Hand-over note after the visit to an electronics assembler

The customer runs several placement lines and loses time hunting for component reels on open racks. They want an automated storage tower for SMD reels: a closed, dry cabinet with a handler inside, which brings any reel to one port at the front and puts it away again. We plan 150 towers a year. It must sell in the middle of the market.

What it must do:
- Hold at least 430 reels for 8 to 32 mm tape, 180 to 330 mm across, with at least a quarter of the places fit for 330 mm. Reels follow EIA-481, with a 13 mm centre hole. The heaviest weighs 3 kg.
- Finish a delivery within 15 s of the request, with the port secured again.
- Keep the air at 5 % humidity or less, and get back there within two hours after service. The customer pipes in dry air or nitrogen at 2 to 6 bar by 8 mm tube, and allows 80 l/min.
- Stand within 1,250 mm deep, 1,100 mm wide and 2,500 mm high, without plugs, and weigh no more than 400 kg empty.
- Hand over at 900 to 1,150 mm above the floor, to a standing person.
- Leave service access from the 600 mm aisles on both sides.
- Run on 230 V through a C14 inlet, at 500 W, with Ethernet to the line's PC.

People will put hands in the port. Whatever can touch a hand there must stay under 140 N (ISO/TS 15066). Surfaces that touch reels must not build up charge.

We are a machine builder with our own machining, sheet-metal and assembly shops. Regular suppliers cover castings, mouldings, extrusions, pressings, coatings, circuit boards and catalogue motion parts.

**Design reasoning**

**What the brief turns into**

The hard case for the handler is a 3 kg reel, 29 N, held out over the hand-over table. The hard case for the cabinet is 430 places in a footprint hardly wider than three large reels. The port has to satisfy two demands at once: no hand may meet a fast axis, and the dry gas must stay in.

**Fixed stock, moving handler**

I could turn the stock past a simple lift. A full load of reels for 8 mm tape is 330 × 0.13 + 152 × 0.52 = 122 kg at about 0.37 m radius, or 17 kg m² before any shelf. With 10 N m, half a turn takes 2√(π/0.6) = 4.6 s. A straight rack with an aisle needs a handler with a fourth axis, travel along the aisle besides turn, lift and reach.

So the magazines stand still in a ring, and a light column turns, lifts and reaches in the middle. Half a turn at 120°/s takes about 1.7 s.

**Dividing the ring**

A column for 330 mm reels takes 60° and one for 180 mm reels takes 36°. Six large columns, less one magazine for the port, give 29 magazines; at 14 shelves each that is 406 places, too few. Three large and five small columns close the circle exactly.

Five tiers of 375 mm give 39 magazines and 482 places, 152 of them large. A sixth tier would make the tower about 2,580 mm high. Each magazine has 14, 12, 10, 8 or 7 shelves, to suit the tape width.

Large reels stand 385 mm from the axis, so their rims leave a shaft of 220 mm radius. A carried 330 mm reel sits 45 mm off the axis and sweeps 210 mm. That 10 mm gap is why lift and turn are interlocked with a sensor for the retracted gripper.

**Frame and shelves**

Eight 6063 extrusions join a 15 mm base and a 10 mm roof, both 6061 plate. In steel the two plates would add about 113 kg and take the tower past 400 kg. At 1,200 posts a year an extrusion die pays, and one section carries the magazine screws on both sides.

Shelves run to 72,300 a year, so they are blanked and embossed in compound dies, 5052 sheet, 1.5 mm for small reels and 2 mm for large. An embossed stud centres the reel. Two tenons on each shelf are upset behind the magazine's back. The backs come in nine kinds, so they are laser cut and folded. They hang on keyholes; slackening four screws frees one and opens the way to the handler.

**Turn**

The column's inertia is about 0.8 kg m²; its two rods alone, 10 kg at 173 mm, give 0.3. With 10 N m it reaches 120°/s in 0.17 s. A 1.8 N m gear motor drives a 100-tooth pulley from 16 teeth: 1.8 × 6.25 = 11 N m. A crossed roller bearing carries the column at the base, and a 6002 steadies it at the roof. Its inner ring floats on the pivot, so that posts and rods may grow differently.

The range of 350° reaches all columns, so a cable spiral can replace a slip ring.

**Lift**

A screw 2 m long is out. At 1 m/s with a lead of 20 it needs 3,000 rpm, while a 20 mm screw whirls near 600. A 15 mm wide HTD 5M belt does it.

Carriage and gripper weigh about 4.6 kg, so the belt holds 7.6 × 9.81 = 75 N. The gear motor gives 2.5 N m on a 19.1 mm pitch radius, or 130 N, which leaves 55 N to accelerate. The spring brake holds 0.4 × 12 / 0.0191 = 250 N.

The reel hangs 566 mm from the belt at full reach. With the carriage's own weight that tilts the bushes with about 25 N m. Two bushes on each rod, 52 mm between centres, take some 240 N each, against 882 N. Rods of 20 mm let the hub sink 0.7 mm at table height; 16 mm rods would give 1.7 mm.

**Reach and grip**

A telescopic arm is not needed, because the blade itself bridges part of the way. One miniature rail 400 mm long gives 355 mm of reach. Moving 4 kg at 2.5 m/s² takes 10 N plus friction; the drive gives 40 N.

The blade carries the weight and the upper jaw only stops the reel sliding, so 25 N is enough. That force acts 135 mm ahead of the screw and tilts the jaw with 3.4 N m; its two long bushes bear 4.4 N m. The jaw opens to 47 mm, enough for 32 mm tape.

I estimate the total sag at 2 mm at the hub and about 3.5 mm at a large reel's far rim. The blade therefore carries the reel 11 mm over the table, 5 mm over its centre pin.

**A port that is a guard and a seal**

A light curtain alone cannot guard the port, since the gripper passes through it, and it holds no gas. A solid shutter behind the table does both. It rises 110 mm, to 14 mm above the gripper's guide rods. It is 3 mm aluminium in five facets round the table, and shuts into a groove. Bare, its lower edge would bring 60 N down on a finger along a hard 3 mm. So the sheet ends in a glued strip of soft rubber, 4 mm high and no thicker than itself, since only 1 mm is free below it in the groove and behind it at the side walls' lips. A higher strip would let a finger bend a way in; this one, bent aside over the blade's channel, opens 5 mm.

While it is shut, the axes run at full speed. While it is not, the turn has no torque and the rest is limited: reach 40 N, clamp 25 N, shutter 60 N, lift 120 N of belt pull upward and its own weight, 75 N at most, downward. The curtain only delays the shutter and the start of a hand-over.

**Skin and dry gas**

The panels are 1.2 mm steel, laser cut, folded and powder coated; doors and rear panels have ribs and tubes welded inside. Foam runs round base, roof and every seam. The store holds about 1,900 l. At 60 l/min, with perfect mixing, going from 50 % to 5 % takes 2.3 × 32 = 74 min. The gas leaves mostly round the shutter.

Filled with nitrogen, the store can suffocate whoever leans in at a side door. So the gas valve is fed from the drive supply behind the contactors, and an opened door shuts it. The door keys are to come on the ring of a portable oxygen monitor, which sounds below 19.5 %; the parts list still lacks it. The nitrogen ends up in the room, so the customer must be asked how that is ventilated. Held into the store, the monitor shows when that has aired; how long that takes is to be tested.

**Power and cables**

A 450 W supply feeds the drives and a 50 W supply the logic, both under a screwed cover with the line filter. At their peaks the drives would draw 24 A, which makes 24 × 24 + 50 = 626 W. So their amplifiers and drivers are set to hold them to their lasting currents, 15.5 A in all; the forces and times given here need no more. Stop button and door switches cut the drive supply through two contactors.

One cable climbs a post, winds in a flat spiral on the upper disc and runs down the column to a junction box. From there an energy chain takes another cable to the carriage. A flat cable rolls beside the arm to the clamp.

Motors, amplifiers, bearings, rails, belts, sensors and locks are catalogue parts.

**Order of assembly and service**

Base, turn drive and electrics come first. The column is built on a bench and set on its pulley, then posts, roof and all but two magazines follow. The lower front panel goes on, and the terminal slides in from the front. The two magazines above it and the rest of the skin come last.

To change the turn belt, three screws jack the column 4.5 mm off its pulley; the belt is less than 4 mm thick. The side doors open 100° and sweep about 260 mm into the aisle.

**Check against the brief**

- Capacity: met, 482 places, 152 for 330 mm.
- Payload of 3 kg: met by calculation for lift drive, brake and lift bushes; the sag and the reach rail are to be tested. The belt's allowed pull must be checked against the brake's 250 N plus pretension, and the large shelves' tenons worked out.
- Delivery in 15 s: to be timed, with the drives held to their lasting currents. A first move of up to 2.8 s, since the turn cannot pass its stop, a second of 2 s, 2.3 s at the shelf, 2.8 s for the shutter and 3.7 s of slowed hand-over make about 14 s. Slowing the reach while the port is open costs about 1.2 s of that.
- Size: met, about 1,109 × 998 × 2,207 mm over fittings, locks and screws.
- Mass: met by calculation, well under 400 kg: plates 60, posts 36, magazines 109, skin 82, column 29 and the rest 25 make about 340 kg; to be weighed.
- Hand-over height: met, 1,019 mm.
- Side access: met for the doors. The electrics at the rear are reached by unscrewing panels.
- Humidity: to be tested. The valve opens only over 5 %, so its switching point must come down by the sensor's error. Through a fixed throttle, 60 l/min at 2 bar become 60 × 7/3 = 140 at 6 bar, against 80 allowed; a pressure regulator, not in the model yet, must go before the valve. The overpressure is only about 0.4 Pa. Nitrogen's buoyancy takes 0.04 × 9.81 × 0.93 = 0.36 Pa of it at the base, and 1 K of warmth inside the rest, so the gap round the shutter must become narrower.
- 500 W: not shown yet, though the drives are held to their lasting currents; 15.5 A × 24 V + 50 W = 422 W out, about 480 W in at 88 % efficiency but 502 W at 84 %, to be measured. If the supplies' data fall short, the currents must come down.
- Hand force under 140 N: met by the limits set, 120 N at most; to be measured. The rubber under the shutter is only 4 mm high, so the shutter's current limit still matters. Should that fail, the motor could press with up to 2π × 0.26 / 0.008 = 204 N, less friction; a second, independent limit must be added.
- Static: dissipative acetal, bare metal and an ESD pad touch the reels; resistance to be tested.
- C14, Ethernet and 8 mm tube: met.
- Price: not costed; to be worked out for 150 a year before release.

design.py (build123d, millimetres) builds the pieces and their assembly, and ends with product, the parts list, where each made piece names the folder of its shop programs. Its other words: bodies: what moves as one, the first standing still; joins: how the copies of a body hold; joints: a tree, each at 0 in the pose drawn; stops: copies that meet at the end of a range; loops: pins that close a linkage; couples: gears, screws, belts and cables; cables: drawn only; order: each copy with the way it comes from, and how far; show: about six seconds of the product at work; bends: pressed aside as the other moves; yearly: how many are made in a year; spec: the ratings, loads, sizes and flows of such a product; drives: what moves each axis; tools: tool points with their payload; tolerances: datums, sizes and fits that matter, by piece. Part 1 of 6:

FILE: design.py
"""SMD tower: 39 fixed magazines in a ring round a handler that turns, lifts, reaches and clamps. The front is +x."""
import functools
import math

from build123d import *


# ---------------------------------------------------------------- plane geometry
def local(at, angle, u, t=0):
    """The point u along the direction angle from at, and t to the left of it."""
    c, s = math.cos(math.radians(angle)), math.sin(math.radians(angle))
    return (at[0] + u * c - t * s, at[1] + u * s + t * c)


def polar(r, angle, t=0):
    return local((0, 0), angle, r, t)


def ring(circle, count, first=0, at=(0, 0)):
    return [local(at, first + 360 * k / count, circle / 2) for k in range(count)]


def grid(at, dx, dy):
    return [(at[0] + i * dx / 2, at[1] + j * dy / 2) for i in (-1, 1) for j in (-1, 1)]


def heading(a, b):
    return math.degrees(math.atan2(b[1] - a[1], b[0] - a[0]))


def meet(a, angle_a, b, angle_b):
    """Where the line through a meets the line through b."""
    across = polar(1, angle_b + 90)
    run = ((b[0] - a[0]) * across[0] + (b[1] - a[1]) * across[1]) / math.cos(math.radians(angle_a - angle_b - 90))
    return local(a, angle_a, run)


def shifted(line, d):
    """The same run of straights, d to the left."""
    ways = [heading(a, b) for a, b in zip(line, line[1:])]
    corners = [meet(local(p, a, 0, d), a, local(p, b, 0, d), b) for p, a, b in zip(line[1:], ways, ways[1:])]
    return [local(line[0], ways[0], 0, d), *corners, local(line[-1], ways[-1], 0, d)]


def mirrored(points):
    return [(p[0], -p[1], *p[2:]) for p in points]


def both(half):
    """A run on the +y side, led in by its mirror image."""
    return mirrored(half)[::-1] + list(half)


# ---------------------------------------------------------------- housing
BASE_Z, BASE_T = 70, 15
ROOF_Z, ROOF_T = 2190, 10
BASE_TOP, ROOF_TOP = BASE_Z + BASE_T, ROOF_Z + ROOF_T
MID_Z = (BASE_Z + ROOF_TOP) / 2
SKIN_T, SKIN_R = 1.2, 4  # thickness, and the inside radius of the long panels' bends
SKIN_Z, SKIN_TOP = BASE_Z + 1, ROOF_TOP - 1
NOSE, SIDE_CORNER = (589, 21), (192, 490)
REAR_CORNER, BACK_CORNER = (-350, 490), (-510, 290)
DOOR_END, SEAM, BACK_SEAM, RETURN = 40, 4, 250, 14
SEAL_W, PANEL_SEAL_W, SEAL_T, SEAL_GAP, SEAM_SEAL_T = 8, 12, 4, 2.9, 6  # foam strips are drawn free
PLATE_INSET, RETURN_CUT = SKIN_T + SEAL_GAP, BASE_TOP + 1 - SKIN_Z  # the skin's returns end short of base and roof, so the foam runs on past the seams
WALL_SEAL_PRESS = 2  # a trim post's fin stands so far in the foam on the terminal's wall
HINGE_SEAL_U, HINGE_SEAL_W, BACK_SEAL_T = -10.5, 4, 1.5  # on the trim post's side, where the door's edge lands; in the back seams
TRIM_AT, TRIM_ANGLE = (493, 268), 37
TRIM_HALF, TRIM_FALL, TRIM_DEEP, TRIM_FIN, TRIM_FIN_T = 21.5, 5, 27, 44, 3


def trim(u, t):
    return local(TRIM_AT, TRIM_ANGLE, u, t)


TRIM_SECTION = [(0, 1), (-TRIM_FALL, TRIM_HALF), (-TRIM_DEEP, TRIM_HALF), (-TRIM_DEEP, TRIM_FIN_T - TRIM_HALF), (-TRIM_FIN, TRIM_FIN_T - TRIM_HALF),
                (-TRIM_FIN, -TRIM_HALF), (-TRIM_FALL, -TRIM_HALF), (0, -1), (-2, -1), (-2, 1)]
TRIM_VOID = both([(-4.5, 7), (-7.2, 19), (-16, 19), (-16, 10), (-24.5, 10)])
TRIM_PORTS = both([(-21.5, 15.75)])
HINGE_T, HINGE_SCREWS, HINGE_PIN, HINGE_WASHER, TUBE_D, TUBE_L = 4, both([(-57, 12)]), 6, 1.5, 10, 40
FRONT_END, DOOR_AIM = trim(-8, -TRIM_HALF), trim(-9, TRIM_HALF)
FRONT_LINE = both([NOSE, FRONT_END, trim(-TRIM_FIN, -TRIM_HALF)])
FRONT_SCREW_U, FRONT_SCREW_Z = -36, (170, 890, 2 * MID_Z - 890, 2 * MID_Z - 170)
DOOR_WAY = heading(DOOR_AIM, SIDE_CORNER)
PIVOT = local(DOOR_AIM, DOOR_WAY, 11.5, SKIN_T + TUBE_D / 2)
DOOR_LINE = [local(DOOR_AIM, DOOR_WAY, 5), SIDE_CORNER, (DOOR_END, SIDE_CORNER[1]), (DOOR_END, SIDE_CORNER[1] - RETURN + 2)]
CORNER_LINE = [(DOOR_END - SEAM, SIDE_CORNER[1] - RETURN), (DOOR_END - SEAM, SIDE_CORNER[1]), REAR_CORNER, BACK_CORNER,
               (BACK_CORNER[0], BACK_SEAM + 0.5), (BACK_CORNER[0] + RETURN, BACK_SEAM + 0.5)]
BACK_LINE = both([(BACK_CORNER[0], BACK_SEAM - 0.5), (BACK_CORNER[0] + RETURN, BACK_SEAM - 0.5)])[::-1]
RIB_T, RIB_W, RIB_HOLE = 3, 22, 5.1
PANEL_RIB_Z = (BASE_TOP, 2 * MID_Z - BASE_TOP - RIB_T)
STILE_W, STILE_DEEP, STILE_WALL = 10, 20, 1  # tubes from rib to rib that stiffen the panels' long edges
DOOR_SWING, STAY_W, STAY_T, STAY_PLAY, STAY_SPACER, SHOULDER_D, SHOULDER_L = 100, 16, 3, 0.3, 6, 6, 10
STAY_PIN, STAY_GUIDE = local(DOOR_AIM, DOOR_WAY, 150, SKIN_T + RIB_W / 2), local(DOOR_AIM, DOOR_WAY, 145, 44)  # on the door's ribs, and on base and roof
LOCK_X, LOCK_Z, LOCK_D, LOCK_H, LOCK_BARREL, LOCK_FLATS, CAM_L = 80, 683, 50, 9, 19, 16, 54
STILE_IN = SKIN_T + STILE_DEEP / 2
DOOR_STILES = [(local(DOOR_AIM, DOOR_WAY, 25, STILE_IN), DOOR_WAY), ((LOCK_X + 20, SIDE_CORNER[1] - STILE_IN), 0)]
PANEL_STILES = [((DOOR_END - 23, SIDE_CORNER[1] - STILE_IN), 0), ((BACK_CORNER[0] + STILE_IN, BACK_SEAM - 16), 90)]
DOOR_RIB_GAP = STAY_SPACER + SHOULDER_L
DOOR_RIB_Z = (BASE_TOP + DOOR_RIB_GAP, ROOF_Z - DOOR_RIB_GAP - RIB_T)
CORNER_RIB_SCREWS, CORNER_RIB_PINS = [(-10, 477), (-300, 477), (-497, 275)], [(-30, 477), (-280, 477), (-466, 324)]
BACK_RIB_SCREWS, BACK_RIB_PINS = both([(-497, 190)]), both([(-497, 170)])
FEET = both([(300, 365), (-400, 330)])
EYE_R, EYE_ANGLES, PLUG = 430, (30, 162), 10  # threads in the roof for four M10 transport eye bolts, 85 kg each; plugged in service
# Dry air or nitrogen at 2 to 6 bar comes in at the back. The controller opens a valve, throttled to 60 l/min, while the climate sensor reads over 5 % humidity.
# Foam runs round base and roof, along the terminal's deck, lid and walls, and up every seam; the hinge plates close the notches at the trim posts.
# So the gas leaves through the gap round the shutter, and keeps the room's air out of it.
INLET_AT, AIR_AT, INLET_CUT = (70, 150), (-70, 110), (27.5, 47.5)  # y, z in the back panel; IEC 60320 C14
VALVE, VALVE_AT, VALVE_HOLES, BOOT_L = (32, 44, 45), (-440, AIR_AT[0]), both([(0, 16)]), 42

# ---------------------------------------------------------------- magazines
POST_R, POST_ANGLES = 400, (30, 66, 102, 162, -162, -102, -66, -30)
POST_HALF, POST_WING, POST_RIB, POST_OUT, POST_IN, POST_SCREW_T = 22, 5, 7, 16, 36, 16
POST_SECTION = both([(POST_OUT - 7, 4.5), (POST_OUT - 2, 4.5), (POST_OUT - 2, 2.5), (POST_OUT, 2.5), (POST_OUT, POST_RIB), (0, POST_RIB),
                     (0, POST_HALF), (-POST_WING, POST_HALF), (-POST_WING, POST_RIB), (-POST_IN, POST_RIB)])
POST_VOID = both([(-6, 4.8), (-24, 4.8)])
POST_PORTS = [(1.5, 0), (-30, 0)]
TIER_Z, TIER_H, TIERS, TIER_GAP, FIRST_SHELF = 218, 375, 5, 7, 10
TIER_SCREW_Z, KEYHOLE_D, KEYHOLE_DROP = (50, TIER_H - 50), 8.5, 6  # a magazine lifts off its slackened screws and opens the way to the handler
BACK_T, FACET, TAB_OUT = 1.5, 40, 4.5
TENON_W, TENON_PROUD, TENON_RELIEF, TENON_SPREAD = 5, 2.5, 3, 0.6  # a tenon on each tab is upset over the back, to a head that is so much larger all round
SHELVES = {8: 14, 12: 12, 16: 10, 24: 8, 32: 7}  # tape width: shelves in a magazine
# radius of the reel's centre, half the column's angle, reel centre to back, shelf thickness and half width, the tab's and ear's edges, window
SMALL = dict(name="Small", r=360, half=18, wall=95, t=1.5, width=89, tab=(23, 41), ear=79, window=30)
LARGE = dict(name="Large", r=385, half=30, wall=170, t=2, width=170, tab=(42, 76), ear=138, window=50)  # its ears bear beside the reel's centre: 3 kg tilt it 0.2 degrees
TONGUE, STUD_D, STUD_H = 11, 8, 2  # half the tongue's width; the stud on it stands in the reel's hub, and is embossed
FORK = [(-32, 29, 20), (-20, 25, 15), (38, 25, 5), (38, TONGUE, 5), (-TONGUE, TONGUE, 9)]  # the way in for the blade
SMALL_WING = [(-38, SMALL["width"], 10), (-64, 70, 8), (-64, 50, 8)]
LARGE_WING = [(-22, LARGE["width"], 120), (-118, 108, 40), (-140, 52, 22), (-95, 38, 60)]
SHELF_EYE = (66, 8)  # place and diameter of the hole behind the tongue
WING_HOLES, WING_HOLE_D = both([(-115, 62)]), 3  # in the large shelves
COLUMNS = [(0, LARGE, (16, 12, None, 8, 8)), (48, SMALL, (8, 8, 8, 8, 8)), (84, SMALL, (12, 8, 8, 8, 8)), (132, LARGE, (32, 24, 16, 12, 8)),
           (180, SMALL, (24, 16, 16, 12, 8)), (-132, LARGE, (32, 24, 16, 12, 8)), (-84, SMALL, (12, 8, 8, 8, 8)), (-48, SMALL, (8, 8, 8, 8, 8))]
TERMINAL_TIER = TIER_Z + 2 * TIER_H
REEL_T, REEL_HOLE, SMALL_REEL, LARGE_REEL = 12, 13, 180, 330  # EIA-481 reels for 8 mm tape

# ---------------------------------------------------------------- terminal
TABLE_TOP, TABLE_T, TABLE_AT, RECESS_TOP = 1019, 20, (400, 0), 1302
DECK_T, LID_T, WALL_T = 3, 2, 1.5
DECK_TOP, LID_Z = TABLE_TOP - TABLE_T, 1315
WALL_Y, WALL_BACK, WALL_KNEE = 172, 311, 413
WALL_LINE = [(WALL_BACK, WALL_Y), (WALL_KNEE, WALL_Y), trim(-14, -25)]
CONTROL_WAY = heading(*WALL_LINE[1:])
EDGE_H, EDGE_LIP = 12, 2  # black edge trim
HOOD_Z, CEILING_Z = 1160, 1173
CEILING_TOP = CEILING_Z + LID_T
CHANNEL_HALF, CHANNEL_END, CHANNEL_DEEP, ISLAND_HALF = 30, 470, 8, 7
POCKET_AT, POCKET_WAY, POCKET_L, POCKET_W, POCKET_R = (486, 96), 52, 100, 52, 14
DOT_D, DOT_DEEP, DOT_STEP = 3, 0.5, 12  # two dotted circles mark the rims of the reel sizes; the step is in degrees
PIN_D, PIN_H, PIN_SEAT, PIN_DEEP, PIN_THREAD = 12, 6, (6, 10.5), 10, (3, 8)
TABLE_GROOVE, TABLE_LIP = (-3, 5), 13  # from the shutter's face; the lips back the shutter against a hand
TABLE_SCREWS = both([(470, 180), (300, 90)])
TABLE_SENSORS = [(375, -60), (385, -125)]
CURTAIN_X, CURTAIN_W, CURTAIN_T, CURTAIN_TOP = 378, 20, 10, 1095
CONTROL_ALONG, CONTROL_W, CONTROL_Z, CONTROL_H, CONTROL_T = 56, 68, 1039, 220, 2
STOP_Z, STOP_HOLE, BUTTON_Z, BUTTON_HOLE = 1222, 22.3, (1178, 1140, 1102), 19.2
GROMMET_AT, GROMMET_HOLE = (385, 1240), 16  # x, z in both side walls
SHUTTER_R, SHUTTER_FACET, SHUTTER_T, SHUTTER_BEND, SHUTTER_HALF = 173, 21, 3, 4, WALL_Y - 3.5
SHUTTER_Z, SHUTTER_TOP, SHUTTER_PEAK, SHUTTER_TRAVEL = 1012, 1187, 1240, 110
SHUTTER_EDGE = 4  # height of the soft rubber under the sheet; bent aside by a finger, it opens 5 over the channel's floor
PEAK_HALF, PEAK_SCREWS, PEAK_WINDOW = (31, 5), [(0, z) for z in (1182, 1207, 1232)], [(5, 1191, 1.5), (21, 1191, 1.5), (5, 1225, 1.5)]  # the lowest screw holds the body, under the windows
WALL_LIP, WALL_LIP_Z, WALL_LIP_PLAY = 14, 1073, 1  # from over the widest reel upward, a lip on each wall backs the shutter's wing against a hand
SHUTTER_X = TABLE_AT[0] - SHUTTER_R
RAIL_W, RAIL_H, RAIL_PITCH, RAIL_TOP, BLOCK_W, BLOCK_Y = 12, 8, 25, 13, 27, 20  # size 12 miniature rail
LONG_BLOCK, SHORT_BLOCK = (45.4, 20), (34.7, 15)  # length, and pitch of the holes along it
BRACKET_T, MAST_T = 3, 3
MAST_X, MAST_HALF, MAST_SIDE, MAST_TOP, MAST_SHELF = SHUTTER_X + BRACKET_T + RAIL_TOP, 14, -44, 1342, 1214
SHUTTER_RAIL_L, SHUTTER_RAIL_Z, SHUTTER_BLOCK_Z, BRACKET_Z, BRACKET_FOOT = 150, 1256.5, 1204, 1188, (12, 1177)  # foot: half width and lower edge
SHUTTER_BUFFER, SHUTTER_BUFFER_Z = (9, 3.2, 10), 1336.5  # stops the block at the rail's top end
SHUTTER_MOTOR, NEMA, SHUTTER_LEAD, SHUTTER_NUT_Z, SHUTTER_NUT_T, SHUTTER_NUT_HOLES = (271, 42), 31, 8, 1218, 3.5, ring(16, 2)  # NEMA 17 face
MAST_SCREWS, SHUT_SWITCH, OPEN_SENSOR = [(262, -30), (262, 2)], (-29, 1193), (-29, 1320)  # y, z; the switch drops out before the shutter's edge is 4 over the table
SCANNER_AT, SCANNER_PITCH, JUNCTION_AT, JUNCTION_PITCH = (345, 0), 44, (360, -110), 56

# ---------------------------------------------------------------- turning column
SWEEP = 208  # radius of the discs
BEARING_Z, BEARING = BASE_TOP - 2, (55, 120, 15)  # bore, outside, width
BEARING_INNER, BEARING_OUTER, BEARING_SEAT, BEARING_RELIEF = ring(65, 8), ring(105, 8), BEARING[1] + 0.1, 92
SPIGOT_PLAY = 0.05  # a side, for what is centred in a routed seat
PULLEY_Z, PULLEY_T, PULLEY_PILOT, PILOT_DEEP = BEARING_Z + BEARING[2], 15, 20, 4
DISC_Z, DISC_T, UPPER_Z, UPPER_T = PULLEY_Z + PULLEY_T, 8, 2169, 8
DISC_TOP, UPPER_TOP = DISC_Z + DISC_T, UPPER_Z + UPPER_T
ROD_D, RODS, ROD_SEAT, ROD_SEAT_D, ROD_CHAMFER = 20, both([(-120, 125)]), 2, 20.1, 0.5
TURN_RANGE, LUG_ANGLE, LUG_R, LUG_W = (-165, 185), -100, 222, 16
STOP_AT = polar(LUG_R, LUG_ANGLE + sum(TURN_RANGE) / 2 + 180)
# belts: pitch, back and land from the pitch line, tooth depth, half a tooth at root and tip, the pulley's groove width and depth
HTD5 = dict(pitch=5, back=1.17, land=0.57, depth=1.94, root=1.5, tip=0.7, groove=3.2, sink=2.16)
HTD3 = dict(pitch=3, back=0.8, land=0.38, depth=1.15, root=0.9, tip=0.4, groove=1.9, sink=1.28)
TURN_BELT = dict(HTD5, n1=100, n2=16, span=297.48, width=9, phase=0)  # 180 teeth
TURN_BELT_Z, TURN_MOTOR, TURN_PLATE_Z, TURN_PLATE_T = 105, (-TURN_BELT["span"], 0), 115, 5
# To change the turn belt, the column's eight screws and its centring plug come out, and the top housing's screws are slackened. Three M8 screws in the
# lower disc jack the column 4.5 off the pulley; the belt, 3.8 thick, passes flat between them, and 8.5 is left under the roof for the spiral.
DISC_JACKS = ring(380, 3, 35)
TURN_SPACERS = grid(TURN_MOTOR, 54, 72)
GEAR_D, GEAR_PILOT, GEAR_HOLES = 42, 25, ring(35, 4, 45)  # face of the 42 mm planetary gears
LIFT_X, LIFT_Y, LIFT_MOTOR_Z, IDLER_Z = -166, -68, DISC_TOP + 22, 2128
LIFT_FACE, LIFT_BRACKET_T, LIFT_BRACKET_W, LIFT_BRACKET_PITCH = -143, 10, 60, 48
LIFT_BRACKET_SCREWS = [(LIFT_FACE - LIFT_BRACKET_T / 2, LIFT_Y + s * LIFT_BRACKET_PITCH / 2) for s in (-1, 1)]
BELT_NOTCH = (9, 32, 6)  # the lower disc is open under the lift's pulley, so that the endless belt passes the flange: end from the belt's middle, width, radius
FORK_GAP, FORK_LEG, FORK_W, FORK_UP, FORK_DOWN, FORK_BRIDGE = 22, 9, 24, 32, 12, 9
# The lift belt has 8 of take-up and 5 of slack. Its two screws are reached through plugged holes in the roof, with the column at 0.
JACK_SCREWS, JACK_BORE, JACK_THREAD = [(LIFT_X + s * (FORK_GAP + FORK_LEG) / 2, LIFT_Y) for s in (-1, 1)], (10.5, 3), 20
SPINE_ANGLE, SPINE_R, SPINE_W, SPINE_T, SPINE_BOX_Z = 100, 199, 30, 10, 1310
SPINE_PORTS = both([(0, 8)])
SPINE_SCREWS = [polar(SPINE_R, SPINE_ANGLE, t) for _, t in SPINE_PORTS]
CHAIN_H, CHAIN_W, CHAIN_R, CHAIN_L, CHAIN_Z, CHAIN_END = 15, 17, 50, 1120, 1145, 20  # the lift's energy chain: link, bend, length, height of the fixed end, end piece
TROUGH_T, TROUGH_Z, TROUGH_LIP, TROUGH_HALF = 2, (DISC_TOP + 2, 2080), 170, CHAIN_R + CHAIN_H / 2 + 2.5  # lip: the radius at which its sides end
TROUGH_R, TROUGH_SCREWS = SPINE_R - SPINE_T / 2 - TROUGH_T, [(0, z) for z in range(190, TROUGH_Z[1], 310)]
CHAIN_AT, CHAIN_END_HOLES = TROUGH_R - CHAIN_W / 2, both([(0, 5)])
SPIRAL_IN, SPIRAL_OUT, SPIRAL_WAY, SPIRAL_SLOT = 45, 115, 114, (75, 15)  # the cable's flat spiral slides on the upper disc's PTFE coat, and leaves by a lined slot
TOP_BEARING, TOP_BODY, TOP_FLANGE, TOP_SCREWS, PIVOT_SPIGOT = (15, 32, 9), 42, 66, ring(54, 3), (12, 2.5)
TOP_SEAT, TOP_FLOAT = TOP_BEARING[1] - 0.01, 1.5  # the inner ring floats on the pivot, as the posts grow more than the rods
PIVOT_SEAT, PIVOT_THREAD, STOP_THREAD = PIVOT_SPIGOT[1] + 0.5, (6, 13), (6, 17)
AMPLIFIER, AMPLIFIER_PITCH, LIFT_AMPLIFIER_AT = (115, 75, 24), 100, (0, 100)

# ---------------------------------------------------------------- carriage and gripper; heights are from the blade's top
HAND_OVER = PIN_H + 5  # the blade lifts a reel so far off the table, so that the heaviest clears the pin as the handler sags
BLADE_Z, BLADE_LOW, BLADE_HIGH = TABLE_TOP + HAND_OVER, 224, 2085
REEL_X, CLAMP_TRAVEL = 45, 35  # the clamp's range counts from the 12 mm reel that it holds; empty, it closes 4.5 further, until its bushes land on the blade
REACH_TRAVEL = TABLE_AT[0] - REEL_X
PLATE_Z, PLATE_T, PLATE_BACK, PLATE_NOSE, PLATE_WAIST = -52, 8, -150, (190, 28), (75, 34)
PLATE_TOP = PLATE_Z + PLATE_T
PLATE_WINDOW = [(-85, 46, 8), (5, 46, 5), (-85, 100, 8)]
HOUSING_D, HOUSING_L, HOUSING_FLANGE, HOUSING_FLANGE_T, HOUSING_SPIGOT, HOUSING_FLOOR = 42, 102, 56, 14, 36, 3
HOUSING_SCREWS, BUSH_D, BUSH_L, BUSH_GAP, CLIP_GROOVE = ring(46, 3), 32, 42, 10, (33.7, 1.3)
CLIP_Z, BUSH_SPACER = HOUSING_FLOOR + 2 * BUSH_L + BUSH_GAP, (BUSH_D - 0.2, 26)
LIFT_SENSOR_T, CHAIN_RISE, CHAIN_BRACKET_T = 26, 4, 2
# The lift's sensor runs along the trough, and sees a window at each end. Its edge is home, and the limit for full speed: the brake stops 3 kg from 1000 mm/s in 37.
FLAG_W, FLAG_BEFORE, FLAG_PAST = 22, 60, 10  # a window's width, and how far it reaches either side of the stroke's end
LIFT_SENSOR_AT, CHAIN_BRACKET_SCREWS = polar(TROUGH_R - 17, SPINE_ANGLE, LIFT_SENSOR_T), [(u, CHAIN_R) for u in (150, 160)]
LIFT_CLAMP_X, LIFT_CLAMP_Y, LIFT_CLAMP_H, LIFT_CLAMP_PITCH = (-185, -122), -66, 40, (28, 20)
LIFT_CLAMP_SCREWS, CLAMP_PLATE_T = [(-141, -76), (-129, -76)], 4
LIFT_BELT = dict(HTD5, n1=24, n2=24, span=IDLER_Z - LIFT_MOTOR_Z, width=15, phase=(BLADE_Z + PLATE_TOP + 2.5 - LIFT_MOTOR_Z) % 5)
LIFT_R = LIFT_BELT["n1"] * LIFT_BELT["pitch"] / (2 * math.pi)
ARM_HALF, ARM_Y, ARM_FLOOR, ARM_SEAT, ARM_WALL, ARM_CHANNEL = SWEEP, (-33, 28), 7, 12, 22, (-11, 23)
REACH_Y, REACH_MOTOR_X, REACH_IDLER_X, REACH_BELT_Z, REACH_SPACER = 6, -188, 200.5, PLATE_TOP + 14.65, 6
REACH_MOTOR_HOLES, REACH_SLACK = ring(30, 3, 60), 2
ARM_SCREWS = [(x, REACH_Y) for x in (-125, -40, 60, 160)]
REACH_RAIL_Y, REACH_RAIL_L, REACH_BLOCK_X = -25, 400, -REACH_TRAVEL / 2
REACH_SENSOR = (-196, 9.5)  # x, z on the arm's side. It looks up at the slide's rear edge and drops out at 4 of reach; a carried 330 reel clears the stock up to 10
UPSTAND_X, BUFFER, BUFFER_T = 203.5, (20, 10), 3  # a pad on an upstand at each end of the rail: the block meets it 0.3 past its stroke, 1.9 before the belt clamp reaches a pulley
REACH_CLAMP_X, REACH_CLAMP_L, REACH_CLAMP_Y, REACH_CLAMP_BAR, REACH_CLAMP_H = -171.5, 13, (10.5, 18.5, 22), (-196, -137, 3), 15
REACH_CLAMP_SCREWS = [(-190, 16), (-143, 16)]
REACH_BELT = dict(HTD3, n1=16, n2=16, span=REACH_IDLER_X - REACH_MOTOR_X, width=9, phase=(REACH_CLAMP_X - REACH_MOTOR_X) % 3)
REACH_R = REACH_BELT["n1"] * REACH_BELT["pitch"] / (2 * math.pi)
GRIPPER_BOARD, GRIPPER_BOARD_AT, BOARD_T, BOARD_RIM = (110, 76), (-68, -2), 1.6, 5
BLADE_T, SLIDE_T, SLIDE_X, SLIDE_Y = 5, 14, (-200, -127), (-40, 38)  # 3 kg and the grip bend the blade 0.7 at the hub, and 1.6 at a large reel's far rim
SLIDE_GROOVE, SLIDE_GROOVE_Z = (1, 0.5), (4, 6, 8, 10)  # width and depth
RIBBON_Y, RIBBON, RIBBON_CLIP_H, RIBBON_CLIPS = 45, (10, 1), 3.2, ((22, 33), (-146, 33))  # the clamp's flat cable, and its clips' screws on carriage and slide
SLIDE_Z = -BLADE_T - SLIDE_T
SCREW_X, GUIDE_PITCH, GUIDE_D, GUIDE_TOP, CLAMP_LEAD = -163, 54, 6, 78, 5
GUIDES = [(SCREW_X + s * GUIDE_PITCH / 2, 0) for s in (-1, 1)]
# 25 N at the pad, 135 ahead of the screw, tilt the jaw with 3.4 N m; each long bush has two ball circuits, and bears 2.2 N m.
JAW_BUSH, JAW_BUSH_BELOW, PAD, PAD_X = (GUIDE_D, 12, 35), 9, (30, 40), -28  # bore, outside, length
GREASE_HOLE = (2.5, 14)  # in the jaw block's side: diameter and height
JAW_SEAT = JAW_BUSH[1] + 0.03  # the bushes are bonded in, lined up on the rods
JAW_T, PAD_T, JAW_HALF, JAW_TIP, JAW_FORK = 4, 1.5, 26, REEL_X + 35, (REEL_X - TONGUE - 4, TONGUE + 2)
JAW_Z = REEL_T + PAD_T
JAW_BLOCK, JAW_BLOCK_SCREWS, NUT_SCREWS = (72, 18, 18), [(SCREW_X + s * 14, 0) for s in (-1, 1)], ring(15, 2, 0, (SCREW_X, 0))
WEIGHT_AT, WEIGHT, WEIGHT_PITCH = (SCREW_X, -17), (40, 13, 7), 30
BLADE_SCREWS = [(-195, -21), (-178, -21), (-150, -21), (-133, -21), (-133, 16)]
MODULE, GEAR_TEETH, GEAR_FACE, GEAR_HUB, GEAR_POCKET, GEAR_BORE = 0.8, 27, 5, (6.5, 2.5), (24.4, 7.5), 4
GEAR_PLAY, JOURNAL_L = 0.02, 13  # a side, for the retaining compound
CLAMP_MOTOR = (SCREW_X, MODULE * GEAR_TEETH)
CLAMP_MOTOR_HOLES, CLAMP_PILOT, SCREW_BEARING, SCREW_PASSAGE = ring(15, 2), 8.05, (4, 13, 5), 10
SHIELD_X, SHIELD_Y, SHIELD_H, SHIELD_T, SHIELD_SCREWS = (-197, -145), 10.4, 65, 1.5, [(-191, 28), (-181, 28)]

# ---------------------------------------------------------------- electrics
TRAY, TRAY_T, TRAY_R, POWER_ANGLE, CONTROL_ANGLE, TRAY_SPACER = (240, 300), 1.5, 380, 132, -132, 8
TRAY_SCREWS = grid((0, 0), 216, 270)
TRAY_WALL, TRAY_LIP, COVER_T, COVER_GAP = 90, 14, 1, 1  # all that is on mains stands in the power tray, under a screwed cover
COVER_SCREWS, VENT, VENT_PITCH = grid((0, 0), 180, TRAY[1] + TRAY_LIP + 1), (4, 40), 12
TRAY_PORTS, TRAY_PORT_Z = {"mains": 75, "logic": -68, "drive": -94}, 65
DRIVE_SUPPLY, LOGIC_SUPPLY, FILTER, SAFETY, CONTACTOR = (105, 218, 41), (82, 99, 30), (70, 45, 30), (45, 100, 60), (45, 58, 57)
DRIVE_SUPPLY_AT, LOGIC_SUPPLY_AT, FILTER_AT = (-55, 0), (58, -70), (58, 60)
CONTROLLER_AT, TURN_AMPLIFIER_AT, SAFETY_AT, CONTACTORS_AT = (-40, -45), (-45, 85), (42, 68), [(92, 33), (92, 95)]
DRIVE_SUPPLY_HOLES, LOGIC_SUPPLY_HOLES = grid((0, 0), 50, 150), both([(0, 27.5)])
SAFETY_HOLES, CONTACTOR_HOLES, FILTER_HOLES, AMPLIFIER_HOLES = ring(80, 2, 90), [(-17.5, -25), (17.5, 25)], ring(50, 2), ring(AMPLIFIER_PITCH, 2)
CONTROLLER, BOARD_SPACER = (120, 100), 6
SENSOR, SENSOR_HOLES, SENSOR_FACE, JUNCTION = (28, 12, 10), [(-6, 0), (2, 0)], 8, (70, 28, 18)
DOOR_SENSORS, DOOR_SENSOR_H, NETWORK_AT, BASE_JUNCTION_AT = both([(110, 476)]), 13, (430, 60), (68, -40)
EARTH_AT, BACK_EARTH, EARTH_STUD = (-445, 110), (-462, 215), (BACK_CORNER[0], 170, 190)
EARTH_NUT, EARTH_WASHER = (8, 11.8, 5), (9.2, 5.1, 1.2)  # DIN 6923 M5: flats, flange, height; DIN 127 B
DOOR_EARTH, BASE_EARTH = local(DOOR_AIM, DOOR_WAY, 90, SKIN_T + RIB_W / 2), local(DOOR_AIM, DOOR_WAY, 95, 60)
# the middles of the boards' plugs
CONTROLLER_PLUGS = {"bus": (52, 12), "terminal": (12, 41), "network": (-47.5, 8), "lamp": (-38, -43), "climate": (-20, -43), "home": (-2, -43), "valve": (14, -43)}
GRIPPER_PLUGS = {"bus": (6, -32), "reach": (-49, 0), "clamp": (31, -32), "home": (-32, -32), "limit": (-15, -32)}
LAMP_R, LAMP_ANGLE, LAMP_PITCH, CLIMATE_R, CLIMATE_ANGLE, CLIMATE_PITCH = 250, -60, 130, 300, -84, 40
TRUNK_POST, ROOF_POST, TERMINAL_POST = POST_ANGLES[5:]
CABLE_STAND, CLIP_PITCH, CLAMP_EAR = 5.5, 320, 10  # a clipped cable's axis over the face; a clamp's screw beside it
# A ring of ducts takes the signal and safety cables round the front of the column; it stands on spacers, over the doors' stays. The two rails are clamped to the base behind the turn motor.
DUCT_R, DUCT_STEP, DUCT_L, DUCT_W, DUCT_H, DUCT_WALL, DUCT_SPACER, DUCT_HOLES = 310, 33, 140, 60, 25, 2, 15, ring(50, 2)
DUCT_ANGLES, DUCT_Z, LID_WALL, LID_CATCH = [(k - 2.5) * DUCT_STEP for k in range(5)], BASE_TOP + DUCT_SPACER, 1.2, 0.5
LANES = {"network": -22, "lamp": -15, "climate": -9, "terminal": 0, "door": 9, "stop": 16, "curtain": 23}  # outward from a duct's middle
DRIVE_RAIL_X, LOGIC_RAIL_X, RAIL_CLAMP_Y, DOOR_WIRE, NETWORK_LANE = -358, -385, (-22, 0), (70, 440), -113
SPIRAL_FROM, SPINE_CABLE_R = TRUNK_POST + 72, TROUGH_R - CABLE_STAND
ROOF_RUN = polar(POST_R - POST_IN - CABLE_STAND, TRUNK_POST), polar(SPIRAL_OUT, SPIRAL_FROM)
DISC_RUN = polar(72, SPIRAL_WAY, -SPIRAL_IN), polar(SPINE_CABLE_R, SPINE_ANGLE)
ROOF_CLAMP, DISC_CLAMP = [(local(run[0], heading(*run), along), heading(*run)) for run, along in ((ROOF_RUN, 130), (DISC_RUN, 40))]
CLEAR = {2: 2.4, 3: 3.4, 4: 4.5, 5: 5.5, 6: 6.6, 8: 9}
CLINCH = {3: (4.2, 6.3, 1.5), 4: (5.4, 7.9, 2), 5: (6.4, 8.7, 2)}  # self-clinching nuts: hole, body, height
PITCH = {2: 0.4, 3: 0.5, 4: 0.7, 5: 0.8, 6: 1, 8: 1.25, 10: 1.5, 12: 1.75}
LOW = (Align.CENTER, Align.CENTER, Align.MIN)


# ---------------------------------------------------------------- sketches and features that many pieces share
def moved(points, at, angle=0):
    return [local(at, angle, *p) for p in points]


def outline(points):
    """A polygon; a third number rounds that corner."""
    with BuildSketch() as sketch:
        Polygon(*[p[:2] for p in points], align=None)
        for x, y, *radius in points:
            if radius:
                fillet(sketch.vertices().sort_by_distance((x, y, 0))[0], radius[0])
    return sketch.sketch


def rectangle(xs, ys, *radius):
    return [(xs[0], ys[0], *radius), (xs[1], ys[0], *radius), (xs[1], ys[1], *radius), (xs[0], ys[1], *radius)]


def centred(length, width, *radius):
    return outline(rectangle((-length / 2, length / 2), (-width / 2, width / 2), *radius))


def folded(line, t, r=None):
    """The section of a sheet that lies left of line; its bends have the radius r inside, or one thickness."""
    r = r or t
    left = [(heading(b, c) - heading(a, b)) % 360 < 180 for a, b, c in zip(line, line[1:], line[2:])]
    other = shifted(line, t)
    near = [line[0], *[(*p, r + t * turn) for p, turn in zip(line[1:], left)], line[-1]]
    far = [other[0], *[(*p, r + t - t * turn) for p, turn in zip(other[1:], left)], other[-1]]
    return outline(near + far[::-1])


def strip(line, near, far):
    return shifted(line, near) + shifted(line, far)[::-1]


def raised(sketch, z0, z1, mode=Mode.ADD, plane=Plane.XY):
    extrude(plane.offset(z0) * sketch, amount=z1 - z0, dir=plane.z_dir, mode=mode)


def pocket(points, z0, z1, plane=Plane.XY):
    raised(outline(points), z0, z1, Mode.SUBTRACT, plane)


def boss(d, z0, z1, points=((0, 0),), plane=Plane.XY, mode=Mode.ADD):
    with Locations(*[plane.location * Pos(*p, z0) for p in points]):
        Cylinder(d / 2, z1 - z0, align=LOW, mode=mode)


def holes(d, z0, z1, points=((0, 0),), plane=Plane.XY):
    boss(d, z0, z1, points, plane, Mode.SUBTRACT)


def blind(m, depth, points, plane):
    """Tapped holes that go down from the plane: the thread, and the tap drill's run-out."""
    holes(m, -depth, 0, points, plane)
    holes(tap_drill(m), -depth - 3 * PITCH[m], 0, points, plane)


def tap_drill(m):
    return round(m - PITCH[m] + 0.01, 1)


def countersunk(m, depth, points, plane):
    """Holes for ISO 10642 screws that go down from the plane."""
    with Locations(*[plane.location * Pos(*p) for p in points]):
        CounterSinkHole(CLEAR[m] / 2, 1.12 * m, depth, 90)
    holes(CLEAR[m], -depth, 0, points, plane)


def top(z):
    return Plane.XY.offset(z)


def underside(z):
    """Points on it have their y mirrored."""
    return Plane((0, 0, z), x_dir=(1, 0, 0), z_dir=(0, 0, -1))


def upright(at, angle):
    """An upright plane through at, whose x runs along angle and whose y is the height; it faces to the right."""
    return Plane((*at, 0), x_dir=(*polar(1, angle), 0), z_dir=(*polar(1, angle - 90), 0))


def turned(profile):
    """Revolves (radius, z) about z."""
    revolve(Plane.XZ * outline(profile), Axis.Z)


def spigot(seat, end, shoulder, play=SPIGOT_PLAY):
    """The profile of a spigot for a seat of that diameter, from its chamfered end to its shoulder."""
    r = seat / 2 - play
    return [(r - 0.5, end), (r, end + math.copysign(0.5, shoulder - end)), (r, shoulder)]


def tube(outside, bore, length):
    with BuildPart() as part:
        boss(outside, 0, length)
        holes(bore, 0, length)
    return part.part


# ---------------------------------------------------------------- frame
def post_point(angle, u, t=0):
    return polar(POST_R + u, angle, t)


POST_SCREWS = [post_point(angle, u) for angle in POST_ANGLES for u, _ in POST_PORTS]
HINGE_HOLES = both([trim(*p) for p in HINGE_SCREWS])
POWER_TRAY, CONTROL_TRAY = polar(TRAY_R, POWER_ANGLE), polar(TRAY_R, CONTROL_ANGLE)
TRAY_HOLES = moved(TRAY_SCREWS, POWER_TRAY, POWER_ANGLE) + moved(TRAY_SCREWS, CONTROL_TRAY, CONTROL_ANGLE)
DUCT_SCREWS = [p for angle in DUCT_ANGLES for p in moved(DUCT_HOLES, polar(DUCT_R, angle), angle + 90)]
TURN_SENSOR = (polar(LUG_R, LUG_ANGLE, -8), LUG_ANGLE + 90)
LAMP_HOLES = [polar(LAMP_R, LAMP_ANGLE, s * LAMP_PITCH / 2) for s in (-1, 1)]
CLIMATE_HOLES = [polar(CLIMATE_R, CLIMATE_ANGLE, s * CLIMATE_PITCH / 2) for s in (-1, 1)]
ROOF_PLUGS = both([polar(EYE_R, angle) for angle in EYE_ANGLES]) + JACK_SCREWS


def plan():
    """The outline of base and roof, notched for the trim posts."""
    front, door = shifted(FRONT_LINE, PLATE_INSET)[3], shifted(DOOR_LINE, PLATE_INSET)[1]
    return both([front, (*meet(front, heading(NOSE, FRONT_END), trim(0, -25), TRIM_ANGLE), 2), (*trim(-46, -25), 4), (*trim(-46, 42), 4),
                 (*meet(door, DOOR_WAY, trim(0, 42), TRIM_ANGLE), 2), door, *shifted(CORNER_LINE, PLATE_INSET)[2:4]])


def make_base_plate():
    with BuildPart() as part:
        raised(outline(plan()), 0, BASE_T)
        holes(BEARING_SEAT, BEARING_Z - BASE_Z, BASE_T)
        holes(BEARING_RELIEF, BEARING_Z - BASE_Z - 1, BASE_T)
        holes(CLEAR[6], 0, BASE_T, POST_SCREWS + [STOP_AT])
        holes(CLEAR[5], 0, BASE_T, both(CORNER_RIB_SCREWS) + BACK_RIB_SCREWS)
        holes(13.5, 0, BASE_T, FEET)
        holes(12, 0, BASE_T, [NETWORK_AT])
        holes(6, 0, BASE_T, TURN_SPACERS)
        holes(5, 0, BASE_T, BEARING_OUTER + HINGE_HOLES + [EARTH_AT, BACK_EARTH] + both([BASE_EARTH, STAY_GUIDE]))
        holes(4, 0, BASE_T, TRAY_HOLES + DUCT_SCREWS)
        holes(3, 0, BASE_T, [(DRIVE_RAIL_X - CLAMP_EAR, y) for y in RAIL_CLAMP_Y])
        holes(3, 0, BASE_T, moved(SENSOR_HOLES, *TURN_SENSOR) + [p for at in DOOR_SENSORS for p in moved(SENSOR_HOLES, at)] + moved(VALVE_HOLES, VALVE_AT))
    return part.part


def make_roof_plate():
    with BuildPart() as part:
        raised(outline(plan()), 0, ROOF_T)
        holes(TOP_BODY, 0, ROOF_T)
        holes(CLEAR[6], 0, ROOF_T, POST_SCREWS)
        holes(5, 0, ROOF_T, both(CORNER_RIB_PINS + [STAY_GUIDE]) + BACK_RIB_PINS + HINGE_HOLES)
        holes(4, 0, ROOF_T, TOP_SCREWS + LAMP_HOLES + CLIMATE_HOLES)
        holes(PLUG, 0, ROOF_T, ROOF_PLUGS)
        holes(3, 0, ROOF_T, [local(*ROOF_CLAMP, 0, -CLAMP_EAR)])
    return part.part


POST_L = ROOF_Z - BASE_TOP
POST_HOLES = [(t, TIER_Z + tier * TIER_H + z - BASE_TOP) for tier in range(TIERS) for z in TIER_SCREW_Z for t in (-POST_SCREW_T, POST_SCREW_T)]


def make_post():
    with BuildPart() as part:
        raised(outline(POST_SECTION), 0, POST_L)
        pocket(POST_VOID, 0, POST_L)
        holes(4, -POST_WING, 0, POST_HOLES, Plane.YZ)
        blind(6, 23, POST_PORTS, top(POST_L))
        blind(6, 23, POST_PORTS, underside(0))
    return part.part


TRIM_L = ROOF_TOP - BASE_Z


def make_trim_post():
    with BuildPart() as part:
        raised(outline(TRIM_SECTION), 0, TRIM_L)
        pocket(TRIM_VOID, 0, TRIM_L)
        holes(CLEAR[4], TRIM_HALF - TRIM_FIN_T, TRIM_HALF, [(FRONT_SCREW_U, z - BASE_Z) for z in FRONT_SCREW_Z], Plane.XZ)
        blind(5, 15, TRIM_PORTS, top(TRIM_L))
        blind(5, 15, TRIM_PORTS, underside(0))
    return part.part


def make_hinge_plate():
    with BuildPart() as part:
        raised(outline([(0, 0), (-TRIM_FALL, TRIM_HALF), (-16.5, 46, 3), (-50, 46, 6), (-66, 22, 4), (-66, -28, 4), (-10.5, -28, 2), (-TRIM_FALL, -TRIM_HALF)]), 0, HINGE_T)
        holes(CLEAR[5], 0, HINGE_T, TRIM_PORTS + HINGE_SCREWS)
        holes(HINGE_PIN - 0.03, 0, HINGE_T, [polar(math.dist(TRIM_AT, PIVOT), heading(TRIM_AT, PIVOT) - TRIM_ANGLE)])
    return part.part


# ---------------------------------------------------------------- skin
def front_panel(z0, z1):
    with BuildPart() as part:
        raised(folded(FRONT_LINE, SKIN_T), 0, z1 - z0)
        for side in (1, -1):  # holes for the clinch nuts
            x, y = trim(FRONT_SCREW_U, -TRIM_HALF)
            holes(CLINCH[4][0], -3, 3, [(0, z - z0) for z in FRONT_SCREW_Z if z0 < z < z1], upright((x, side * y), side * TRIM_ANGLE))
    return part.part


def make_lower_front_panel():
    return front_panel(SKIN_Z, TABLE_TOP - EDGE_LIP)


def make_upper_front_panel():
    return front_panel(RECESS_TOP + EDGE_LIP, SKIN_TOP)


def edge_trim(line, t):
    """A rounded U that sits on the top edge of a sheet."""
    with BuildPart() as part:
        raised(outline(strip(line, -EDGE_LIP, t + EDGE_LIP)), EDGE_LIP - EDGE_H, EDGE_LIP)
        rim = [e for e in part.edges() if e.length > 20]
        fillet(rim, 0.45 * EDGE_LIP + t / 2)
        pocket(strip(line, 0, t), -EDGE_H, 0)
    return part.part


def make_front_edge_trim():
    return edge_trim(both([NOSE, local(FRONT_END, heading(FRONT_END, NOSE), 5.5)]), SKIN_T)


def make_hood_edge_trim():
    return edge_trim(both([(0, WALL_Y - 0.5)]), WALL_T)


SKIN_H = SKIN_TOP - SKIN_Z


def lock_barrel(play=0):
    """The 19 mm cam lock's round with two flats."""
    with BuildSketch() as sketch:
        Circle((LOCK_BARREL + play) / 2)
        Rectangle(2 * LOCK_BARREL, LOCK_FLATS + play, mode=Mode.INTERSECT)
    return sketch.sketch


def cut_back(corner, along):
    """Takes a return and its bend off where they would meet base and roof; along runs from the corner into the panel."""
    zone = moved(rectangle((-1, SKIN_R + SKIN_T + 0.5), (-RETURN - 1, RETURN + 1)), corner, along)
    for z in (0, SKIN_H - RETURN_CUT):
        pocket(zone, z, z + RETURN_CUT)


def make_door():
    with BuildPart() as part:
        raised(folded(DOOR_LINE, SKIN_T, SKIN_R), 0, SKIN_H)
        cut_back(DOOR_LINE[2], 0)
        for z in (LOCK_Z - SKIN_Z, SKIN_TOP - LOCK_Z):
            raised(Pos(LOCK_X, z) * lock_barrel(0.2), -3, 3, Mode.SUBTRACT, upright((0, SIDE_CORNER[1]), 0))
    return part.part


def rib(line):
    """A flat rib against the inside of a panel, clear of its bends."""
    near, far = shifted(line, SKIN_T), shifted(line, SKIN_T + RIB_W)
    return outline([near[0], *[(*p, SKIN_R + 1) for p in near[1:-1]], near[-1], (*far[-1], 3), *[(*p, 3) for p in far[-2::-1]]])


def make_door_rib():
    with BuildPart() as part:
        raised(rib([local(DOOR_AIM, DOOR_WAY, 17), SIDE_CORNER, (DOOR_END + 6, SIDE_CORNER[1])]), 0, RIB_T)
        holes(RIB_HOLE, 0, RIB_T, [DOOR_EARTH, STAY_PIN])
    return part.part

def make_door_stay():  # the slot's end stops the door short of the trim post
    swung = local(PIVOT, heading(PIVOT, STAY_PIN) - DOOR_SWING, math.dist(PIVOT, STAY_PIN))
    start, end = math.dist(STAY_PIN, STAY_GUIDE) - 3, round(math.dist(swung, STAY_GUIDE) - STAY_PLAY / 2, 2)
    with BuildPart() as part:
        with BuildSketch():
            SlotCenterPoint((end / 2, 0), (end, 0), STAY_W)
            SlotCenterPoint(((start + end) / 2, 0), (end, 0), SHOULDER_D + STAY_PLAY, mode=Mode.SUBTRACT)
            Circle((SHOULDER_D + STAY_PLAY) / 2, mode=Mode.SUBTRACT)
        extrude(amount=STAY_T)
    return part.part


def stile(rib_z):
    length = rib_z[1] - rib_z[0] - RIB_T
    with BuildPart() as part:
        raised(centred(STILE_W, STILE_DEEP, 2 * STILE_WALL), 0, length)
        raised(centred(STILE_W - 2 * STILE_WALL, STILE_DEEP - 2 * STILE_WALL, STILE_WALL), 0, length, Mode.SUBTRACT)
    return part.part


def make_door_stile():
    return stile(DOOR_RIB_Z)


def make_panel_stile():
    return stile(PANEL_RIB_Z)


def make_front_rib():  # the terminal's nose rests on it
    with BuildPart() as part:
        raised(rib(both([NOSE, local(FRONT_END, heading(FRONT_END, NOSE), 20)])), 0, RIB_T)
    return part.part


def make_hinge_tube():
    return tube(TUBE_D, HINGE_PIN + 0.2, TUBE_L)


def level_seal(line, inset, width):
    """A foam strip that begins so far inside the skin's outer face."""
    with BuildPart() as part:
        raised(outline(strip(line, inset, inset + SEAL_T)), 0, width)
    return part.part


SEAL_JOINT = (DOOR_END + 8, SIDE_CORNER[1])


def make_door_seal():  # on the edges of base and roof
    return level_seal([local(DOOR_AIM, DOOR_WAY, 24), SIDE_CORNER, SEAL_JOINT], PLATE_INSET - SEAL_T, SEAL_W)


def make_panel_seal():  # from the door's seal to the middle of the back; it reaches the returns' ends at both seams
    return level_seal([SEAL_JOINT, REAR_CORNER, BACK_CORNER, (BACK_CORNER[0], 0)], PLATE_INSET - SEAL_T, PANEL_SEAL_W)


def make_front_seal():  # inside the front panels, against base, deck, lid and roof
    return level_seal(both([NOSE, local(FRONT_END, heading(FRONT_END, NOSE), 2)]), SKIN_T, SEAL_W)


def make_seam_seal(thickness, width, length):
    with BuildPart() as part:
        Box(thickness, width, length, align=LOW)
    return part.part


def make_corner_panel():
    with BuildPart() as part:
        raised(folded(CORNER_LINE, SKIN_T, SKIN_R), 0, SKIN_H)
        cut_back(CORNER_LINE[1], 180)
        cut_back(CORNER_LINE[4], 90)
    return part.part


def make_corner_rib():
    with BuildPart() as part:
        raised(rib([(DOOR_END - 16, SIDE_CORNER[1]), REAR_CORNER, BACK_CORNER, (BACK_CORNER[0], BACK_SEAM + 10)]), 0, RIB_T)
        holes(CLINCH[5][0], 0, RIB_T, CORNER_RIB_SCREWS)
        holes(CLEAR[5], 0, RIB_T, CORNER_RIB_PINS)
    return part.part


def make_back_panel():
    face = upright((BACK_CORNER[0], 0), 90)
    with BuildPart() as part:
        raised(folded(BACK_LINE, SKIN_T, SKIN_R), 0, SKIN_H)
        for corner in BACK_LINE[1:3]:
            cut_back(corner, math.copysign(90, -corner[1]))
        (y, z), (w, h) = INLET_AT, INLET_CUT
        pocket(rectangle((y - w / 2, y + w / 2), (z - SKIN_Z - h / 2, z - SKIN_Z + h / 2), 1), -3, 3, face)
        holes(14.2, -3, 3, [(AIR_AT[0], AIR_AT[1] - SKIN_Z)], face)
        holes(5, -3, 3, [(EARTH_STUD[1], EARTH_STUD[2] - SKIN_Z)], face)
    return part.part


def make_back_rib():
    with BuildPart() as part:
        raised(rib(both([(BACK_CORNER[0], BACK_SEAM - 10)])[::-1]), 0, RIB_T)
        holes(CLINCH[5][0], 0, RIB_T, BACK_RIB_SCREWS)
        holes(CLEAR[5], 0, RIB_T, BACK_RIB_PINS)
    return part.part


def make_lock_body():
    with BuildPart() as part:
        turned([(0, 0), (LOCK_D / 2, 0), (LOCK_D / 2, 4, 3), (14, LOCK_H, 12), (0, LOCK_H)])
        raised(lock_barrel(), -RETURN, 0)
        holes(12.1, -RETURN, LOCK_H)
    return part.part


def make_lock_plug():
    with BuildPart() as part:
        boss(12, -RETURN, LOCK_H)
        raised(outline(rectangle((-3, 3), (-3, 3))), -RETURN - 3, -RETURN)
        pocket(rectangle((-4, 4), (-1, 1)), 0, LOCK_H)
    return part.part


def make_lock_cam():
    with BuildPart() as part:
        raised(outline(rectangle((-8, CAM_L), (-8, 8), 5)), -3, 0)
        pocket(rectangle((-3, 3), (-3, 3)), -3, 0)
        for side in (-1, 1):  # ramps that draw the door onto its seals
            pocket([(2 * side, 0), (8 * side, 0), (8 * side, -2.4)], CAM_L - 20, CAM_L, Plane.YZ)
        pocket([(CAM_L - 6, 0), (CAM_L, 0), (CAM_L, -2.4)], -8, 8, Plane.XZ)
    return part.part


# ---------------------------------------------------------------- magazines; the origin is the reel's centre, x points outward
def back_line(size):
    """The inner face of a magazine back, from one post to the other."""
    wall, half, axis = size["wall"], size["half"], (-size["r"], 0)
    tip = local(axis, half, POST_R, -POST_RIB - 1)
    corners = [polar(wall / math.cos(math.radians(FACET / 2)), k * FACET) for k in (0.5, 1.5)]
    return both([*corners, meet(tip, half + 90, polar(wall, 2 * FACET), 2 * FACET + 90), tip])


def on_facet(size, k, y, out=0):
    """The point at y on facet k, out from its inner face."""
    return meet(polar(size["wall"] + out, k * FACET), k * FACET + 90, (0, y), 0)


def slot_lines(size):
    """The slots run across the bends: one for a shelf's tab, one for its ear."""
    line, wall = back_line(size), size["wall"]
    ear = local(on_facet(size, 1, size["ear"], BACK_T), FACET, -BACK_T, -0.4)
    tab = [(wall, size["tab"][0] - 0.15), line[4], local(on_facet(size, 1, size["tab"][1]), FACET, 0, 0.4)]
    ear = [ear, line[5], local(on_facet(size, 2, size["width"]), 2 * FACET, 0, 3)]
    return [tab, ear, mirrored(tab)[::-1], mirrored(ear)[::-1]]


def shelf_heights(tape):
    return [FIRST_SHELF + k * TIER_H / SHELVES[tape] for k in range(SHELVES[tape])]


def keyhole():
    with BuildSketch() as sketch:
        SlotCenterPoint((0, -KEYHOLE_DROP / 2), (0, 0), CLEAR[4])
        with Locations((0, -KEYHOLE_DROP)):
            Circle(KEYHOLE_D / 2)
    return sketch.sketch


def magazine_back(size, tape):
    with BuildPart() as part:
        raised(folded(back_line(size)[::-1], BACK_T), TIER_GAP / 2, TIER_H - TIER_GAP / 2)
        slots = [outline(strip(line, 1, -BACK_T - 1)) for line in slot_lines(size)]
        extrude([face for z in shelf_heights(tape) for slot in slots for face in (Pos(0, 0, z - size["t"]) * slot).faces()], size["t"] + 0.2, dir=(0, 0, 1), mode=Mode.SUBTRACT)
        for k in (-1, 0, 1):
            holes(size["window"], -1, 3, [(0, TIER_H * n / 6) for n in (1, 3, 5)], upright(polar(size["wall"], k * FACET), k * FACET + 90))
        for side in (-1, 1):
            seat = upright(local((-size["r"], 0), side * size["half"], POST_R), side * size["half"] + 90)
            for z in TIER_SCREW_Z:
                raised(Pos(-side * POST_SCREW_T, z) * keyhole(), -1, 3, Mode.SUBTRACT, seat)
    return part.part


def shelf_outline(size, staked=True):
    """The edge between the tabs is the shoulder against which their tenons are staked; a notch frees each tenon from its tab."""
    wall, (inner, outer), tip = size["wall"], size["tab"], size["wall"] + TAB_OUT
    end, near, far = wall + BACK_T + (0.02 if staked else TENON_PROUD), inner + TENON_W, inner + TENON_W + TENON_RELIEF
    tenon = [(end, inner), (end, near), (wall - 1, near, 1), (wall - 1, far, 1), (tip, far, 0.8)]
    corner = polar(tip / math.cos(math.radians(FACET / 2)), FACET / 2)
    return both([(wall, inner), *tenon, corner, (*on_facet(size, 1, outer, TAB_OUT), 0.8), on_facet(size, 1, outer, -0.3), on_facet(size, 1, size["ear"], -0.3),
                 (*on_facet(size, 1, size["ear"], TAB_OUT), 0.8), (*on_facet(size, 1, size["width"], TAB_OUT), 2), *(SMALL_WING if size is SMALL else LARGE_WING), *FORK])


def shelf_blank(size, staked=False):
    with BuildPart() as part:
        raised(outline(shelf_outline(size, staked)), -size["t"], 0)
        holes(SHELF_EYE[1], -size["t"], 0, [(SHELF_EYE[0], 0)])
        if size is LARGE:
            holes(WING_HOLE_D, -size["t"], 0, WING_HOLES)
    return part.part
